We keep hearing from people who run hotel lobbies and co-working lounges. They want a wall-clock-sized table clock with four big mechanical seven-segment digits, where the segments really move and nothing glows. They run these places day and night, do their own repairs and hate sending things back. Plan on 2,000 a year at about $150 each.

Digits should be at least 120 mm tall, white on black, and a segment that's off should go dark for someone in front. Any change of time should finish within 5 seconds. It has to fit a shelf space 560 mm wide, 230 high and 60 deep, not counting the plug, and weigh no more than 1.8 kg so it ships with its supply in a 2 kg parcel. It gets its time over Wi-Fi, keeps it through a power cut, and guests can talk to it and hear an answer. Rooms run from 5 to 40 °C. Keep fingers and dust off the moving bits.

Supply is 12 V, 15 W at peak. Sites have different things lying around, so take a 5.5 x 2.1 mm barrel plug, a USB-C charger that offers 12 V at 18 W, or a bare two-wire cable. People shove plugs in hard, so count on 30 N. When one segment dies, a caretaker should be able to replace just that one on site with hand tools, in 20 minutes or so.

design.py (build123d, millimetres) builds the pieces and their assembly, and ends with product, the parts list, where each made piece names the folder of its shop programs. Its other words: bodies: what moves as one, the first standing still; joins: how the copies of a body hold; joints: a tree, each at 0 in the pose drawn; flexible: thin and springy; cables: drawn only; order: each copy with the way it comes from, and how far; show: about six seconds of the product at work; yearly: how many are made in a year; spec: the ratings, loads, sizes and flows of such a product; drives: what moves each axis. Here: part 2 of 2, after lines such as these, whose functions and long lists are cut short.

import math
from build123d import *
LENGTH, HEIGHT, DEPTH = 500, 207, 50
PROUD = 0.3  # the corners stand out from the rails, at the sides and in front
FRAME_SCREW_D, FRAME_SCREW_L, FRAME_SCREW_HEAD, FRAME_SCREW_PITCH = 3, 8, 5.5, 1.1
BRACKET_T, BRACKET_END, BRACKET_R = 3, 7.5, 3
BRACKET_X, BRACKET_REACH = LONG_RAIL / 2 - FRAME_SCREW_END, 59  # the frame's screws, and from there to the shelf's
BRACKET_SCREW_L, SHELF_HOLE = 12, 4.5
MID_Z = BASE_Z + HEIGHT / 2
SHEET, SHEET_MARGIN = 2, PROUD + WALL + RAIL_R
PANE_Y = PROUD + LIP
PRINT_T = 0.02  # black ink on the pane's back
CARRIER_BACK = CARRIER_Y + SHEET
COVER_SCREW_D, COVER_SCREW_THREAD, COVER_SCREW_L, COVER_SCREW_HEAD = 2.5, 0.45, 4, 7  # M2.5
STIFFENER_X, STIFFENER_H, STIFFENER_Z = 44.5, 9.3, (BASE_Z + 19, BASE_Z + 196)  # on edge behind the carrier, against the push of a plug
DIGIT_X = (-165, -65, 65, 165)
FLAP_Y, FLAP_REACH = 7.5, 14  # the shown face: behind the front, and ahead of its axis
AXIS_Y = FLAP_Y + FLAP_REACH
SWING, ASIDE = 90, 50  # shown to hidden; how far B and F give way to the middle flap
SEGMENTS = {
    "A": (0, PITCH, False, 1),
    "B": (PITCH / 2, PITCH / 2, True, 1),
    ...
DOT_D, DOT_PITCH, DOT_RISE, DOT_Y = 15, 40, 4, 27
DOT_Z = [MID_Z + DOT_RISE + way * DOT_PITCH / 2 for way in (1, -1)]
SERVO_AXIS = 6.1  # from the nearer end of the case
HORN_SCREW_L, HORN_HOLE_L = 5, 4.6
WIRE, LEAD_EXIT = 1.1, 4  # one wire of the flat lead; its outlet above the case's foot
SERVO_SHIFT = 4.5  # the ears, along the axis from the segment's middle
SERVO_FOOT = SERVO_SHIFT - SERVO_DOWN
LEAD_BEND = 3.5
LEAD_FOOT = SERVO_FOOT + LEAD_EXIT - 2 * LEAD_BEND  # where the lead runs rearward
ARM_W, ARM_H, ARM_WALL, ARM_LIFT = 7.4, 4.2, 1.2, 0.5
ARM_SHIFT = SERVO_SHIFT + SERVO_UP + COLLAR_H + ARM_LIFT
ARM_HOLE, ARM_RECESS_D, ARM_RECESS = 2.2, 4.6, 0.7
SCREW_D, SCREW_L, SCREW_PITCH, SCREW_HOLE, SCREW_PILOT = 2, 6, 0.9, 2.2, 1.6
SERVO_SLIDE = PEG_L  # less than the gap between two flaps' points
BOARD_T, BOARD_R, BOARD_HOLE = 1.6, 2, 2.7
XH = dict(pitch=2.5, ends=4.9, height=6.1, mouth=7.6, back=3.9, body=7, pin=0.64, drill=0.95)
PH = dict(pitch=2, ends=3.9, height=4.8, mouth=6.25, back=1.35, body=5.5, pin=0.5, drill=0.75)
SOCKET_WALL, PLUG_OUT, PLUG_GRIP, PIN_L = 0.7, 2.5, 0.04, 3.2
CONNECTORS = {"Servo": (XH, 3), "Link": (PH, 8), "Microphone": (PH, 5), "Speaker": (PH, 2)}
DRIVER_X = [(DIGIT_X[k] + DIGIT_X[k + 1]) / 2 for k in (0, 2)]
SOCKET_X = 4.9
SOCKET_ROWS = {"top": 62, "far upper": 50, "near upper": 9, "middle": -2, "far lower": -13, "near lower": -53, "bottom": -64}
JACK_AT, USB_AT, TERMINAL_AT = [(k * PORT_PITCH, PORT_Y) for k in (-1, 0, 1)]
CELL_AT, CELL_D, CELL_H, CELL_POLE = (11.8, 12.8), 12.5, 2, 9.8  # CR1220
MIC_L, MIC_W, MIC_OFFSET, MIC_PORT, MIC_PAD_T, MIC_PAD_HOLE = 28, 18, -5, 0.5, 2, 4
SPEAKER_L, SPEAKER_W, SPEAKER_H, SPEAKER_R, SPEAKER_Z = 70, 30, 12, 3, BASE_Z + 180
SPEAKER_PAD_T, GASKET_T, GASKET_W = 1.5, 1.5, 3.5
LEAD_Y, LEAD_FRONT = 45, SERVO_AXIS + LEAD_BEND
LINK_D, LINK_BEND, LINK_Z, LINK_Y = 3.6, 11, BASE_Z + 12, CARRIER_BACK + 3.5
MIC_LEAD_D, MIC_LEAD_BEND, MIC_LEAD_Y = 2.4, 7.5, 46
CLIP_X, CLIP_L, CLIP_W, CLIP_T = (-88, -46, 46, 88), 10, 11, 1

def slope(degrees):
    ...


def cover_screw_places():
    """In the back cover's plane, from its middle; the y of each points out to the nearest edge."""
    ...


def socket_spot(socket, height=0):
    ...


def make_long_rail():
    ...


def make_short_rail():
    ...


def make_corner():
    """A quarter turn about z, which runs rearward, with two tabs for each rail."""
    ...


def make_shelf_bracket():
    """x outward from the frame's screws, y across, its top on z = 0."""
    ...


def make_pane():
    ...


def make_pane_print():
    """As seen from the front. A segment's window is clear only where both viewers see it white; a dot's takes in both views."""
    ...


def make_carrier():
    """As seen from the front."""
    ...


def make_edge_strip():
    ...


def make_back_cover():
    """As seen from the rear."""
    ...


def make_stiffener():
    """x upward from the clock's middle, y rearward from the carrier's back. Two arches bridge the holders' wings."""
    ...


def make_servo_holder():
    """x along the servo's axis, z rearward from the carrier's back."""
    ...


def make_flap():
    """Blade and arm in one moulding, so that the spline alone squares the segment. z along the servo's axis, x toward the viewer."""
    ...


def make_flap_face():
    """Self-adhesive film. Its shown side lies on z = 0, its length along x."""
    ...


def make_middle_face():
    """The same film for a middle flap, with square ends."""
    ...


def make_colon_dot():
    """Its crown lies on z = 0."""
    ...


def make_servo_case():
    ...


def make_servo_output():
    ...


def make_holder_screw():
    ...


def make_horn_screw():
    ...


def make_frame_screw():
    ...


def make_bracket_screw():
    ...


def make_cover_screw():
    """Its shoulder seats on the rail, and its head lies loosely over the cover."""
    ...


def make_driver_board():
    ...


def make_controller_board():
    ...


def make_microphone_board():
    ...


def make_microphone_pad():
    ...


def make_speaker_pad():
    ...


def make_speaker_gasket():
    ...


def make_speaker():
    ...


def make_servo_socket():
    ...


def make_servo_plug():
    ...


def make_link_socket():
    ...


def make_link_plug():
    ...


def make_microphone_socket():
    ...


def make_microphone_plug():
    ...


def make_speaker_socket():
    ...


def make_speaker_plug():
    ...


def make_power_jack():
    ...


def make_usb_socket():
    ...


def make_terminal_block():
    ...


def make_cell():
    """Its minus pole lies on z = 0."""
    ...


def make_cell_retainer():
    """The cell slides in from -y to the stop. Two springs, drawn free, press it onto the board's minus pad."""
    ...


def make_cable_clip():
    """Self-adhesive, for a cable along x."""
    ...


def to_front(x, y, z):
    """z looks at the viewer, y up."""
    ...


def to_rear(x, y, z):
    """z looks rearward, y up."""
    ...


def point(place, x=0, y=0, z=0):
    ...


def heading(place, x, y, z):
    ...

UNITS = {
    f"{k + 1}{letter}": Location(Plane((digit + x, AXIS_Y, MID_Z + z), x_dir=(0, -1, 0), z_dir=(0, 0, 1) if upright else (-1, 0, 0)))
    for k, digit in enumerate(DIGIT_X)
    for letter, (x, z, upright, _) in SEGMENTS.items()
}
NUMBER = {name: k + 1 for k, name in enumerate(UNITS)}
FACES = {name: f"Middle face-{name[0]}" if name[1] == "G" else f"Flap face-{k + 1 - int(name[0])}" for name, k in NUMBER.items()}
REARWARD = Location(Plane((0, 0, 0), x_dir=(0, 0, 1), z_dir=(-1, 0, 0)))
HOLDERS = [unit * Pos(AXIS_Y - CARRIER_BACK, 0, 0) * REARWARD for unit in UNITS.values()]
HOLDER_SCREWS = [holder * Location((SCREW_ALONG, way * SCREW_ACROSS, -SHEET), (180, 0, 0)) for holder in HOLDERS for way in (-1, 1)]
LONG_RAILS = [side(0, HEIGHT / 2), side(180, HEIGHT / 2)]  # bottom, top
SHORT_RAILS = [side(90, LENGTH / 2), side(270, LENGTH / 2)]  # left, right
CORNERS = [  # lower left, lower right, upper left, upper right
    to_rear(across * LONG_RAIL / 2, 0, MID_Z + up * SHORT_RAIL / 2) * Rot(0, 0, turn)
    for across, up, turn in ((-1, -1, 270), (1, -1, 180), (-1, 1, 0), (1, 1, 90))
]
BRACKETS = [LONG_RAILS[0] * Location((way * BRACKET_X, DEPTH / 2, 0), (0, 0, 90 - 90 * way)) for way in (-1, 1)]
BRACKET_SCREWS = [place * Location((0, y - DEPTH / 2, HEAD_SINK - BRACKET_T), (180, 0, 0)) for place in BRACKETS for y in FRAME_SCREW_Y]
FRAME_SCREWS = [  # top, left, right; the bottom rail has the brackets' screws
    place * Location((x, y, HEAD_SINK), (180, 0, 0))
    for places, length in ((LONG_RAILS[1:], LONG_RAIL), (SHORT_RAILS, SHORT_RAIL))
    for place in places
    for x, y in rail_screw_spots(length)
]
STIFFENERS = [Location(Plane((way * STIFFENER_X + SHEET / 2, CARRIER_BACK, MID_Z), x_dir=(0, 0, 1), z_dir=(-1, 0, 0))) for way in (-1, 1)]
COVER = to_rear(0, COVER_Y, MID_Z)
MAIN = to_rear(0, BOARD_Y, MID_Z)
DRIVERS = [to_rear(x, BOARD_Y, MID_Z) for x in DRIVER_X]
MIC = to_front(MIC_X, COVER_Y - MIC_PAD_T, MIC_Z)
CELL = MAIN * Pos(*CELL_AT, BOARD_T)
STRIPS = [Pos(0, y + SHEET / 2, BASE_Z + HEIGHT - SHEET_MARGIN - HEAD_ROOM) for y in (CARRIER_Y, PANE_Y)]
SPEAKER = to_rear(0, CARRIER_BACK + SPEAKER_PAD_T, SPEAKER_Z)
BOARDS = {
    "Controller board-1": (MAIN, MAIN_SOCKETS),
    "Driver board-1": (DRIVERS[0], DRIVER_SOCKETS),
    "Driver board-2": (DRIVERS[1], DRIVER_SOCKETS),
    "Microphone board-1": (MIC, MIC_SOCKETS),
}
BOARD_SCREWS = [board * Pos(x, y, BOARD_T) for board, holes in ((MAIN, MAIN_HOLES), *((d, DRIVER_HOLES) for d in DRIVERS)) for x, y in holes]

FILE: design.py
# kind: its sockets, each with its board's name and its place
SOCKETS = {
    kind: [(name, board * socket_spot(socket, BOARD_T)) for name, (board, sockets) in BOARDS.items() for socket in sockets.values() if socket[0] == kind]
    for kind in CONNECTORS
}

if __name__ == "__main__":
    long_rail, short_rail, corner, frame_screw = make_long_rail(), make_short_rail(), make_corner(), make_frame_screw()
    holder, holder_screw, servo_case, servo_output = make_servo_holder(), make_holder_screw(), make_servo_case(), make_servo_output()
    flap, flap_face, horn_screw, dot, strip = make_flap(), make_flap_face(), make_horn_screw(), make_colon_dot(), make_edge_strip()
    stiffener, cover_screw, driver, clip = make_stiffener(), make_cover_screw(), make_driver_board(), make_cable_clip()
    bracket, bracket_screw, middle_face = make_shelf_bracket(), make_bracket_screw(), make_middle_face()
    servo_socket, link_socket, mic_socket, speaker_socket = make_servo_socket(), make_link_socket(), make_microphone_socket(), make_speaker_socket()
    servo_plug, link_plug, mic_plug, speaker_plug = make_servo_plug(), make_link_plug(), make_microphone_plug(), make_speaker_plug()
    assembly = Compound(children=[
        to_front(0, CARRIER_BACK, MID_Z) * make_carrier(),  # Carrier-1
        to_front(0, PANE_Y + SHEET, MID_Z) * make_pane(),  # Pane-1
        to_front(0, PANE_Y + SHEET + PRINT_T, MID_Z) * make_pane_print(),  # Pane print-1
        *[place * strip for place in STRIPS],  # Edge strip
        COVER * make_back_cover(),  # Back cover-1
        *[place * stiffener for place in STIFFENERS],  # Stiffener
        *[place * long_rail for place in LONG_RAILS],  # Long rail
        *[place * short_rail for place in SHORT_RAILS],  # Short rail
        *[place * corner for place in CORNERS],  # Corner
        *[place * frame_screw for place in FRAME_SCREWS],  # Frame screw
        *[place * bracket for place in BRACKETS],  # Shelf bracket
        *[place * bracket_screw for place in BRACKET_SCREWS],  # Bracket screw
        *[COVER * place * cover_screw for place in cover_screw_places()],  # Cover screw
        *[place * holder for place in HOLDERS],  # Servo holder
        *[place * holder_screw for place in HOLDER_SCREWS],  # Holder screw
        *[unit * Pos(0, 0, SERVO_SHIFT) * servo_case for unit in UNITS.values()],  # Servo case
        *[unit * Pos(0, 0, SERVO_SHIFT) * servo_output for unit in UNITS.values()],  # Servo output
        *[unit * flap for unit in UNITS.values()],  # Flap
        *[unit * Pos(0, 0, ARM_SHIFT + ARM_H - ARM_RECESS) * horn_screw for unit in UNITS.values()],  # Horn screw
        *[unit * Pos(FLAP_REACH, 0, 0) * REARWARD * flap_face for name, unit in UNITS.items() if name[1] != "G"],  # Flap face
        *[unit * Pos(FLAP_REACH, 0, 0) * REARWARD * middle_face for name, unit in UNITS.items() if name[1] == "G"],  # Middle face
        *[to_rear(0, DOT_Y, z) * dot for z in DOT_Z],  # Colon dot
        MAIN * make_controller_board(),  # Controller board-1
        MAIN * Pos(*JACK_AT, BOARD_T) * make_power_jack(),  # Power jack-1
        MAIN * Location((*USB_AT, BOARD_T), (0, 0, 90)) * make_usb_socket(),  # USB socket-1
        MAIN * Pos(*TERMINAL_AT, BOARD_T) * make_terminal_block(),  # Terminal block-1
        CELL * make_cell_retainer(),  # Cell retainer-1
        CELL * make_cell(),  # Cell-1
        *[place * driver for place in DRIVERS],  # Driver board
        *[place * holder_screw for place in BOARD_SCREWS],  # Board screw
        MIC * make_microphone_board(),  # Microphone board-1
        MIC * Pos(0, 0, -MIC_PAD_T) * make_microphone_pad(),  # Microphone pad-1
        SPEAKER * make_speaker(),  # Speaker-1
        SPEAKER * Pos(0, 0, -SPEAKER_PAD_T) * make_speaker_pad(),  # Speaker pad-1
        SPEAKER * Pos(0, 0, SPEAKER_H) * make_speaker_gasket(),  # Speaker gasket-1
        *[place * servo_socket for _, place in SOCKETS["Servo"]],  # Servo socket
        *[place * servo_plug for _, place in SOCKETS["Servo"]],  # Servo plug
        *[place * link_socket for _, place in SOCKETS["Link"]],  # Link socket
        *[place * link_plug for _, place in SOCKETS["Link"]],  # Link plug
        *[place * mic_socket for _, place in SOCKETS["Microphone"]],  # Microphone socket
        *[place * mic_plug for _, place in SOCKETS["Microphone"]],  # Microphone plug
        *[place * speaker_socket for _, place in SOCKETS["Speaker"]],  # Speaker socket
        *[place * speaker_plug for _, place in SOCKETS["Speaker"]],  # Speaker plug
        *[to_rear(x, CARRIER_BACK, LINK_Z) * clip for x in CLIP_X],  # Cable clip
    ])


# ---------------------------------------------------------------- wiring

def cable(d, bend, corners):
    """A cable along straight runs, with a bend of one radius at each corner."""
    corners = [Vector(c) for c in corners]
    ways = [(b - a).normalized() for a, b in zip(corners, corners[1:])]
    through = [(corners[0], ways[0])]
    for corner_at, before, after in zip(corners[1:], ways, ways[1:]):
        lead = bend * slope(before.get_angle(after) / 2)
        through += [(corner_at - before * lead, before), (corner_at + after * lead, after)]
    through.append((corners[-1], ways[-1]))
    through = through[:1] + [spot for last, spot in zip(through, through[1:]) if (spot[0] - last[0]).length > 0.05]
    return {"d": d, "finish": "black rubber", "through": [["frame", list(at), list(way)] for at, way in through]}


def plug_end(kind, place, out=0):
    """Where the wires enter a plug, or a point so far out from there."""
    family = CONNECTORS[kind][0]
    return point(place, 0, -family["mouth"] - PLUG_OUT - out, family["height"] / 2)


def servo_wire(name, k):
    """Wire -1, 0 or 1 of a flat lead: out of the servo's front, round its foot, through the window and the holder's hook, and behind the holders to its driver."""
    unit, digit, (x, z, upright, _) = UNITS[name], int(name[0]) - 1, SEGMENTS[name[1]]
    toward = 1 if DRIVER_X[digit // 2] > DIGIT_X[digit] else -1
    row = f"{'near' if x * toward > 0 else 'far'} {'upper' if z > 0 else 'lower'}" if upright else "top" if z > 0 else "bottom" if z < 0 else "middle"
    socket = DRIVERS[digit // 2] * socket_spot(("Servo", toward * SOCKET_X, SOCKET_ROWS[row], toward * 90), BOARD_T)
    outlet, across, pole = SERVO_FOOT + LEAD_EXIT, k * WIRE, Vector(0, 0, k * XH["pitch"])
    behind = point(unit, AXIS_Y - LEAD_Y, across, LEAD_FOOT)
    corners = [point(unit, SERVO_AXIS - 1, across, outlet), point(unit, LEAD_FRONT, across, outlet), point(unit, LEAD_FRONT, across, LEAD_FOOT)]
    level = plug_end("Servo", socket, 14)
    if row.startswith("near"):
        behind += Vector(0, toward * across, 0)
        turn = plug_end("Servo", socket, 15)
        corners += [behind, Vector(turn.X, behind.Y, behind.Z + 2), Vector(turn.X, behind.Y, turn.Z - 1), plug_end("Servo", socket, 4) + pole]
    elif upright:
        behind -= Vector(0, toward * across, 0)
        corners += [behind, behind + Vector(toward * 14, 0, 0), Vector(level.X - toward * 8, behind.Y, level.Z), Vector(level.X, LEAD_Y, level.Z) + pole, plug_end("Servo", socket, 4) + pole]
    else:
        corners += [behind, Vector(level.X, LEAD_Y, behind.Z), plug_end("Servo", socket, 4) + pole]
    return cable(WIRE, LEAD_BEND, [*corners, plug_end("Servo", socket) + pole])


def link_cable(k):
    """From the controller down to the bottom rail, through two clips and up into a driver."""
    start, end = plug_end("Link", SOCKETS["Link"][k][1]), plug_end("Link", SOCKETS["Link"][k + 2][1])
    way = 1 if end.X > 0 else -1
    low = [(start.X, LINK_Y, LINK_Z), (end.X - way * 20, LINK_Y, LINK_Z), (end.X, end.Y, LINK_Z)]
    return cable(LINK_D, LINK_BEND, [start, start - Vector(0, 0, 4), *low, end])


def microphone_lead():
    """It lies free along the bottom rail, long enough to be plugged in with the cover laid open."""
    start, end = (plug_end("Microphone", place) for _, place in SOCKETS["Microphone"])
    along = [(start.X, MIC_LEAD_Y, LINK_Z + 5), (end.X - 40, MIC_LEAD_Y, LINK_Z + 5)]
    return cable(MIC_LEAD_D, MIC_LEAD_BEND, [start, start - Vector(0, 0, 6), *along, end - Vector(10, 0, 0), end])


def speaker_wire(k):
    """Wire -1 or 1 of the pair: out to the stiffener and up along it to the speaker's end."""
    start = plug_end("Speaker", SOCKETS["Speaker"][0][1]) - Vector(0, 0, k * PH["pitch"] / 2)
    end = point(SPEAKER, -SPEAKER_L / 2, k * WIRE, SPEAKER_H / 2)
    lane = STIFFENER_X - SHEET / 2 - 1.5 * WIRE + k * WIRE / 2
    return cable(WIRE, LEAD_BEND, [start, (lane, start.Y, start.Z), (lane, end.Y, end.Z), end])


# ---------------------------------------------------------------- order of assembly

FRONT, REAR, UP, DOWN, LEFT, RIGHT = [0, -1, 0], [0, 1, 0], [0, 0, 1], [0, 0, -1], [-1, 0, 0], [1, 0, 0]


def copies(piece, first, last=None):
    """Names from first to last, or the first so many."""
    return [f"{piece}-{k}" for k in (range(first, last + 1) if last else range(1, first + 1))]


def put(names, way, travel):
    return {"put": [names] if isinstance(names, str) else names, "from": list(way), "travel": travel}


def sockets_on(board):
    return [f"{kind} socket-{k + 1}" for kind, row in SOCKETS.items() for k, (name, _) in enumerate(row) if name == board]


ON_CONTROLLER = ["Power jack-1", "USB socket-1", "Terminal block-1", "Cell retainer-1"]


def assembly_order():
    """Each flap is pushed on its spline with the servo driven to mid travel, half way between shown and hidden.
    A jig with a flat for each end then gives the two pulse widths that the controller stores for that servo; they take up the spline's step.
    The plug goes through the holder's floor, the servo follows and clicks in, and the lead is drawn snug into its hook.
    Boards, plugs and cell are changed through the back. For a servo, the top rail and its corners also lift off after four screws, and the pane slides out.
    """
    count = len(UNITS)
    steps = [{"put": ["Carrier-1"]}, put(copies("Servo holder", count), REAR, 12), put(copies("Holder screw", 2 * count), FRONT, 12), put(copies("Stiffener", 2), REAR, 15)]
    for name, k in NUMBER.items():
        along = heading(UNITS[name], 0, 0, 1)
        flap = [put(f"Flap-{k}", along, 8), put(f"Horn screw-{k}", along, 8), put(FACES[name], FRONT, 8)]
        steps.append({"group": f"servo {name}", "steps": [{"put": [f"Servo case-{k}", f"Servo output-{k}"]}, *flap]})
        steps.append({"put": [f"@servo {name}"], "path": [list(along * -SERVO_SLIDE), [0, -40, 0]]})
    steps += [put(copies("Colon dot", 2), FRONT, 12), put(["Speaker pad-1", *copies("Cable clip", len(CLIP_X))], REAR, 15)]
    controller = [{"put": ["Controller board-1"]}, put(sockets_on("Controller board-1") + ON_CONTROLLER, REAR, 10), {"put": ["Cell-1"], "path": [[0, 0, -CELL_D + 0.5], [0, 10, 0]]}]
    steps += [{"group": "controller", "steps": controller}, put("@controller", REAR, 20)]
    for board in copies("Driver board", len(DRIVERS)):
        steps += [{"group": board, "steps": [{"put": [board]}, put(sockets_on(board), REAR, 10)]}, put(f"@{board}", REAR, 20)]
    steps += [put(copies("Board screw", len(BOARD_SCREWS)), REAR, 15), put("Speaker-1", REAR, 20), put("Speaker gasket-1", REAR, 10)]
    plugs = {}
    for kind, row in SOCKETS.items():
        for k, (board, place) in enumerate(row):
            if board != "Microphone board-1":
                plugs.setdefault(tuple(round(v) for v in heading(place, 0, -1, 0)), []).append(f"{kind} plug-{k + 1}")
    steps += [{"put": names, "path": [[6 * v for v in way], [0, 15, 0]]} for way, names in plugs.items()]
    microphone = [{"put": ["Microphone board-1"]}, put("Microphone socket-2", FRONT, 10), put("Microphone plug-2", LEFT, 8)]
    cover = [{"put": ["Back cover-1"]}, put("Microphone pad-1", FRONT, 10), put("@microphone", FRONT, 10)]
    return steps + [
        put("Long rail-1", DOWN, 15),
        {"group": "pane", "steps": [{"put": ["Pane-1"]}, put("Pane print-1", REAR, 10)]},
        put("@pane", UP, 15),
        put(copies("Edge strip", len(STRIPS)), UP, 10),
        put("Corner-1", LEFT, 40),
        put("Corner-2", RIGHT, 40),
        put(copies("Shelf bracket", len(BRACKETS)), DOWN, 12),
        put(copies("Bracket screw", len(BRACKET_SCREWS)), DOWN, 15),
        put("Short rail-1", LEFT, 15),
        put("Short rail-2", RIGHT, 15),
        put(["Corner-3", "Corner-4"], UP, 40),
        put(copies("Frame screw", 5, 8), LEFT, 12),
        put(copies("Frame screw", 9, 12), RIGHT, 12),
        put("Long rail-2", UP, 15),
        put(copies("Frame screw", 1, 4), UP, 12),
        {"group": "microphone", "steps": microphone},
        {"group": "cover", "steps": cover},
        put("@cover", REAR, 15),
        put(copies("Cover screw", len(cover_screw_places())), REAR, 12),
    ]


# ---------------------------------------------------------------- the clock at work

AT_ONCE, BEAT, PAUSE = 2, 0.2, 0.4  # servos in motion together; seconds for a whole swing, and between two times
STALL_AMPS, IDLE_AMPS, SERVO_RAIL_AMPS = 0.7, 0.006, 2  # one servo as it starts or is blocked, and at rest; the limit for all of them
NUMERALS = {" ": "", "0": "ABCDEF", "1": "BC", "2": "ABDEG", "3": "ABCDG", "4": "BCFG", "5": "ACDFG", "6": "ACDEFG", "7": "ABC", "8": "ABCDEFG", "9": "ABCDFG"}


def tell(times):
    """Each change has three parts: the outer flaps turn, with B and F aside where G must pass; G turns; B and F close up."""
    now, steps = dict.fromkeys(UNITS, 0), []
    for time in times:
        goal = {name: 0 if name[1] in NUMERALS[time.replace(":", "")[int(name[0]) - 1]] else SWING for name in UNITS}
        passing = [name[0] for name in UNITS if name[1] == "G" and goal[name] != now[name]]
        first = {name: now[name] if name[1] == "G" else max(goal[name], ASIDE) if name[1] in "BF" and name[0] in passing else goal[name] for name in UNITS}
        second = {name: goal[name] if name[1] == "G" else first[name] for name in UNITS}
        for pose in (first, second, goal):
            moving = [name for name in UNITS if pose[name] != now[name]]
            for k in range(0, len(moving), AT_ONCE):
                together = moving[k:k + AT_ONCE]
                seconds = BEAT * max(abs(pose[name] - now[name]) for name in together) / SWING
                steps.append({"move": {f"segment {name}": pose[name] for name in together}, "seconds": round(seconds, 2), "steady": True})
            now = pose
        steps.append({"move": steps[-1]["move"], "seconds": PAUSE})
    return steps


def hinge(name):
    way = SEGMENTS[name[1]][3]
    joint = {"name": f"segment {name}", "type": "hinge", "on": "frame", "moves": f"flap {name}", "range": [0, SWING]}
    joint |= {"at": list(point(UNITS[name], 0, 0, ARM_SHIFT)), "axis": list(heading(UNITS[name], 0, 0, way))}
    if name[1] == "G":
        joint["after"] = {f"segment {name[0]}{letter}": ASIDE for letter in "BF"}
    return joint


SERVO = "hobby servo micro 9 g, plastic gears, 4.8 to 6 V, 0.15 N m"


def screw(name, finish, grams, d, pitch, start, length):
    """A negative pitch forms its own thread."""
    return {"bought": name, "material": "steel", "finish": finish, "grams": grams, "threads": [{"male": True, "d": d, "pitch": pitch, "from": [0, 0, -start], "to": [0, 0, -length]}]}


WAFER_SCREW = screw("wafer-head thread-forming screw for plastics 2 x 6, cross recess", "blackened steel", 0.18, SCREW_D, -SCREW_PITCH, 0, SCREW_L)


def connector(name, grams):
    return {"bought": name, "material": "PA6", "finish": "white plastic", "grams": grams}


product = {
    "name": "Mechanical seven-segment clock",
    "yearly": 2000,
    "pieces": {
        "Long rail": {"folder": "long_rail", "material": "aluminium 6063-T6", "finish": "#1d1d1f anodised"},
        "Short rail": {"folder": "short_rail", "material": "aluminium 6063-T6", "finish": "#1d1d1f anodised"},
        "Corner": {"folder": "corner", "material": "ABS", "finish": "#1d1d1f plastic"},
        "Shelf bracket": {"folder": "shelf_bracket", "material": "aluminium 6063-T6", "finish": "#1d1d1f anodised"},
        "Pane": {"folder": "pane", "material": "acrylic", "finish": "clear"},
        "Pane print": {"folder": "pane_print", "material": "acrylic", "finish": "black plastic"},
        "Carrier": {"folder": "carrier", "material": "acrylic", "finish": "#1d1d1f plastic"},
        "Stiffener": {"folder": "stiffener", "material": "acrylic", "finish": "#1d1d1f plastic"},
        "Back cover": {"folder": "back_cover", "material": "ABS", "finish": "#1d1d1f plastic"},
        "Servo holder": {"folder": "servo_holder", "material": "ABS", "finish": "black plastic"},
        "Flap": {"folder": "flap", "material": "ABS", "finish": "black plastic"},
        "Flap face": {"folder": "flap_face", "material": "PET", "finish": "white plastic"},
        "Middle face": {"folder": "middle_face", "material": "PET", "finish": "white plastic"},
        "Colon dot": {"folder": "colon_dot", "material": "ABS", "finish": "white plastic"},
        "Controller board": {"folder": "controller_board", "material": "FR4", "finish": "green"},
        "Driver board": {"folder": "driver_board", "material": "FR4", "finish": "green"},
        "Microphone board": {"folder": "microphone_board", "material": "FR4", "finish": "green"},
        "Microphone pad": {"folder": "microphone_pad", "material": "foam", "finish": "grey foam"},
        "Edge strip": {"folder": "edge_strip", "material": "foam", "finish": "black foam"},
        "Speaker pad": {"folder": "speaker_pad", "material": "foam", "finish": "black foam"},
        "Speaker gasket": {"folder": "speaker_gasket", "material": "foam", "finish": "black foam"},
        "Servo case": {"bought": SERVO, "material": "ABS", "finish": "black plastic", "grams": 8.6},
        "Servo output": {"bought": SERVO, "material": "acetal (POM)", "finish": "black plastic", "grams": 0.4},
        "Horn screw": screw("pan-head thread-forming screw for plastics 2 x 5, cross recess", "blackened steel", 0.22, SCREW_D, -SCREW_PITCH, 0, HORN_SCREW_L),
        "Holder screw": WAFER_SCREW,
        "Board screw": WAFER_SCREW,
        "Frame screw": screw("countersunk thread-forming screw for plastics 3 x 8, cross recess", "nickel", 0.45, FRAME_SCREW_D, -FRAME_SCREW_PITCH, 1.3, FRAME_SCREW_L),
        "Bracket screw": screw("countersunk thread-forming screw for plastics 3 x 12, cross recess", "nickel", 0.65, FRAME_SCREW_D, -FRAME_SCREW_PITCH, 1.3, BRACKET_SCREW_L),
        "Cover screw": screw("wafer-head shoulder screw M2.5 x 4, shoulder 3.5 x 1.1, head 7, cross recess", "nickel", 0.42, COVER_SCREW_D, COVER_SCREW_THREAD, 0, COVER_SCREW_L),
        "Speaker": {"bought": "boxed loudspeaker 70 x 30 x 12, 4 ohm, 3 W", "material": "ABS", "finish": "black plastic", "grams": 22},
        "Power jack": {"bought": "DC barrel socket 5.5 x 2.1, upright, for boards, 24 V 2.5 A", "material": "PBT-GF30", "finish": "black plastic", "grams": 1.5},
        "USB socket": {"bought": "USB-C receptacle, upright, 10 mm high, 16 pins, 20 V 3 A", "material": "stainless steel 304", "finish": "nickel", "grams": 0.9},
        "Terminal block": {"bought": "push-in terminal block, 2 poles, pcb 3.81 mm, top entry, 160 V 6 A", "material": "PA6", "finish": "green plastic", "grams": 1.2},
        "Cell": {"bought": "lithium coin cell CR1220, 3 V, 0.038 Ah", "material": "steel", "finish": "nickel", "grams": 0.8},
        "Cell retainer": {"bought": "retainer clip for a 12 mm coin cell, surface mount, Keystone 3000", "material": "phosphor bronze", "finish": "nickel", "grams": 0.5, "flexible": True},
        "Servo socket": connector("JST XH header, 3 poles, side entry, 3 A", 0.4),
        "Servo plug": connector("JST XH plug, 3 poles, 3 A", 0.3),
        "Link socket": connector("JST PH header, 8 poles, side entry, 2 A a pole", 0.5),
        "Link plug": connector("JST PH plug, 8 poles, 2 A a pole", 0.4),
        "Microphone socket": connector("JST PH header, 5 poles, side entry, 2 A", 0.35),
        "Microphone plug": connector("JST PH plug, 5 poles, 2 A", 0.25),
        "Speaker socket": connector("JST PH header, 2 poles, side entry, 2 A", 0.2),
        "Speaker plug": connector("JST PH plug, 2 poles, 2 A", 0.1),
        "Cable clip": {"bought": "self-adhesive cable clip for 4 mm cable", "material": "PA6", "finish": "black plastic", "grams": 0.25},
    },
    "bodies": {
        "frame": ["Carrier-1"],
        **{f"flap {name}": [f"Servo output-{k}", f"Flap-{k}", f"Horn screw-{k}", FACES[name]] for name, k in NUMBER.items()},
    },
    "joins": [
        *[[f"Servo case-{k}", f"Servo holder-{k}", "snap"] for k in NUMBER.values()],
        *[[FACES[name], f"Flap-{k}", "glue"] for name, k in NUMBER.items()],
        *[[name, "Carrier-1", "glue"] for name in (*copies("Colon dot", 2), *copies("Stiffener", 2), *copies("Cable clip", len(CLIP_X)), "Edge strip-1", "Speaker pad-1")],
        ["Edge strip-2", "Pane-1", "glue"],
        ["Pane print-1", "Pane-1", "glue"],  # ink, which bonds by itself
        ["Microphone pad-1", "Back cover-1", "glue"],
        ["Microphone board-1", "Microphone pad-1", "glue"],
        ["Speaker-1", "Speaker pad-1", "glue"],
        ["Speaker gasket-1", "Speaker-1", "glue"],
        *[[part, "Controller board-1", "solder"] for part in ON_CONTROLLER],
        ["Cell-1", "Cell retainer-1", "clamp"],
        *[[socket, board, "solder"] for board in BOARDS for socket in sockets_on(board)],
        # The plugs hold by their contacts' springs and a moulded detent
        *[[f"{kind} plug-{k + 1}", f"{kind} socket-{k + 1}", "press"] for kind, row in SOCKETS.items() for k in range(len(row))],
    ],
    "joints": [hinge(name) for name in UNITS],
    # The servo stalls at 0.15 N m, bears a third of that for good, and turns 60 degrees in 0.12 s.
    "drives": [{"joint": f"segment {name}", "by": [f"Servo case-{k}", f"Servo output-{k}"], "rated": 0.05, "peak": 0.15, "speed": 500} for name, k in NUMBER.items()],
    # Supply rails
    #   12 V, 1.5 A: from the barrel jack, the terminal block or USB-C (the CH224K asks for 12 V), through a diode that blocks a reversed supply; then a 1.5 A resettable fuse.
    #   5 V, 3 A: TPS5430 on the controller board, for the servo rail (2 A at most) and the amplifier (0.7 A at most).
    #   Servo rail, 5 V, 2 A: a TPS259230 switches it, starts it softly and limits its current; to each driver over two pairs of its link cable (2 A a pole).
    #     It is off until the controller has started. An INA219 reads it, and the controller cuts it if a move leaves more than the idle current (a jam, a chafed lead).
    #   3.3 V, 2 A: AP63203 straight from the 12 V, for ESP32-S3, clock chip and microphone, which a fault of the servos doesn't reach. An AP2112K on each driver feeds its PCA9685.
    #   3 V: the CR1220 cell keeps the DS3231 running.
    #   Peak: two servos stalled and 26 at rest 1.56 A, amplifier 0.7 A, logic 0.35 A at 3.3 V; 14.7 W at the input.
    # Loads and signals
    #   Servos 1A to 2G: Driver board-1 (address 0x40); 3A to 4G: Driver board-2 (0x41). Each is ordered with a three-wire lead (ground, 5 V, pulse) cut to length and an XH plug (3 A).
    #   A servo takes 0.25 A in motion, and 0.7 A as it starts or stalls; two at most get pulses together. Its potentiometer is read inside it; it has no brake.
    #   Link cables, 8 wires: 5 V twice, ground twice, SDA, SCL, output enable, address. There is no stop button: output enable cuts all pulses, the TPS259230 the servos' power.
    #   Speaker: MAX98357A on the controller board, two-wire lead. Microphone: I2S input of the ESP32-S3, five-wire lead with a plug at each end.
    "cables": [*[servo_wire(name, k) for name in UNITS for k in (-1, 0, 1)], link_cable(0), link_cable(1), microphone_lead(), speaker_wire(-1), speaker_wire(1)],
    "order": assembly_order(),
    "show": tell([" 5:22", "21:11", "22:55", "88:88"]),
    # The load is a hand's push on the supply plug.
    "spec": {"size": [2 * (BRACKET_X + BRACKET_REACH + BRACKET_END), DEPTH, HEIGHT - PROUD + BRACKET_T], "grams": 1600, "volts": 12, "watts": 15, "loads": [{"on": "Power jack-1", "newtons": 30, "way": FRONT}]},
}
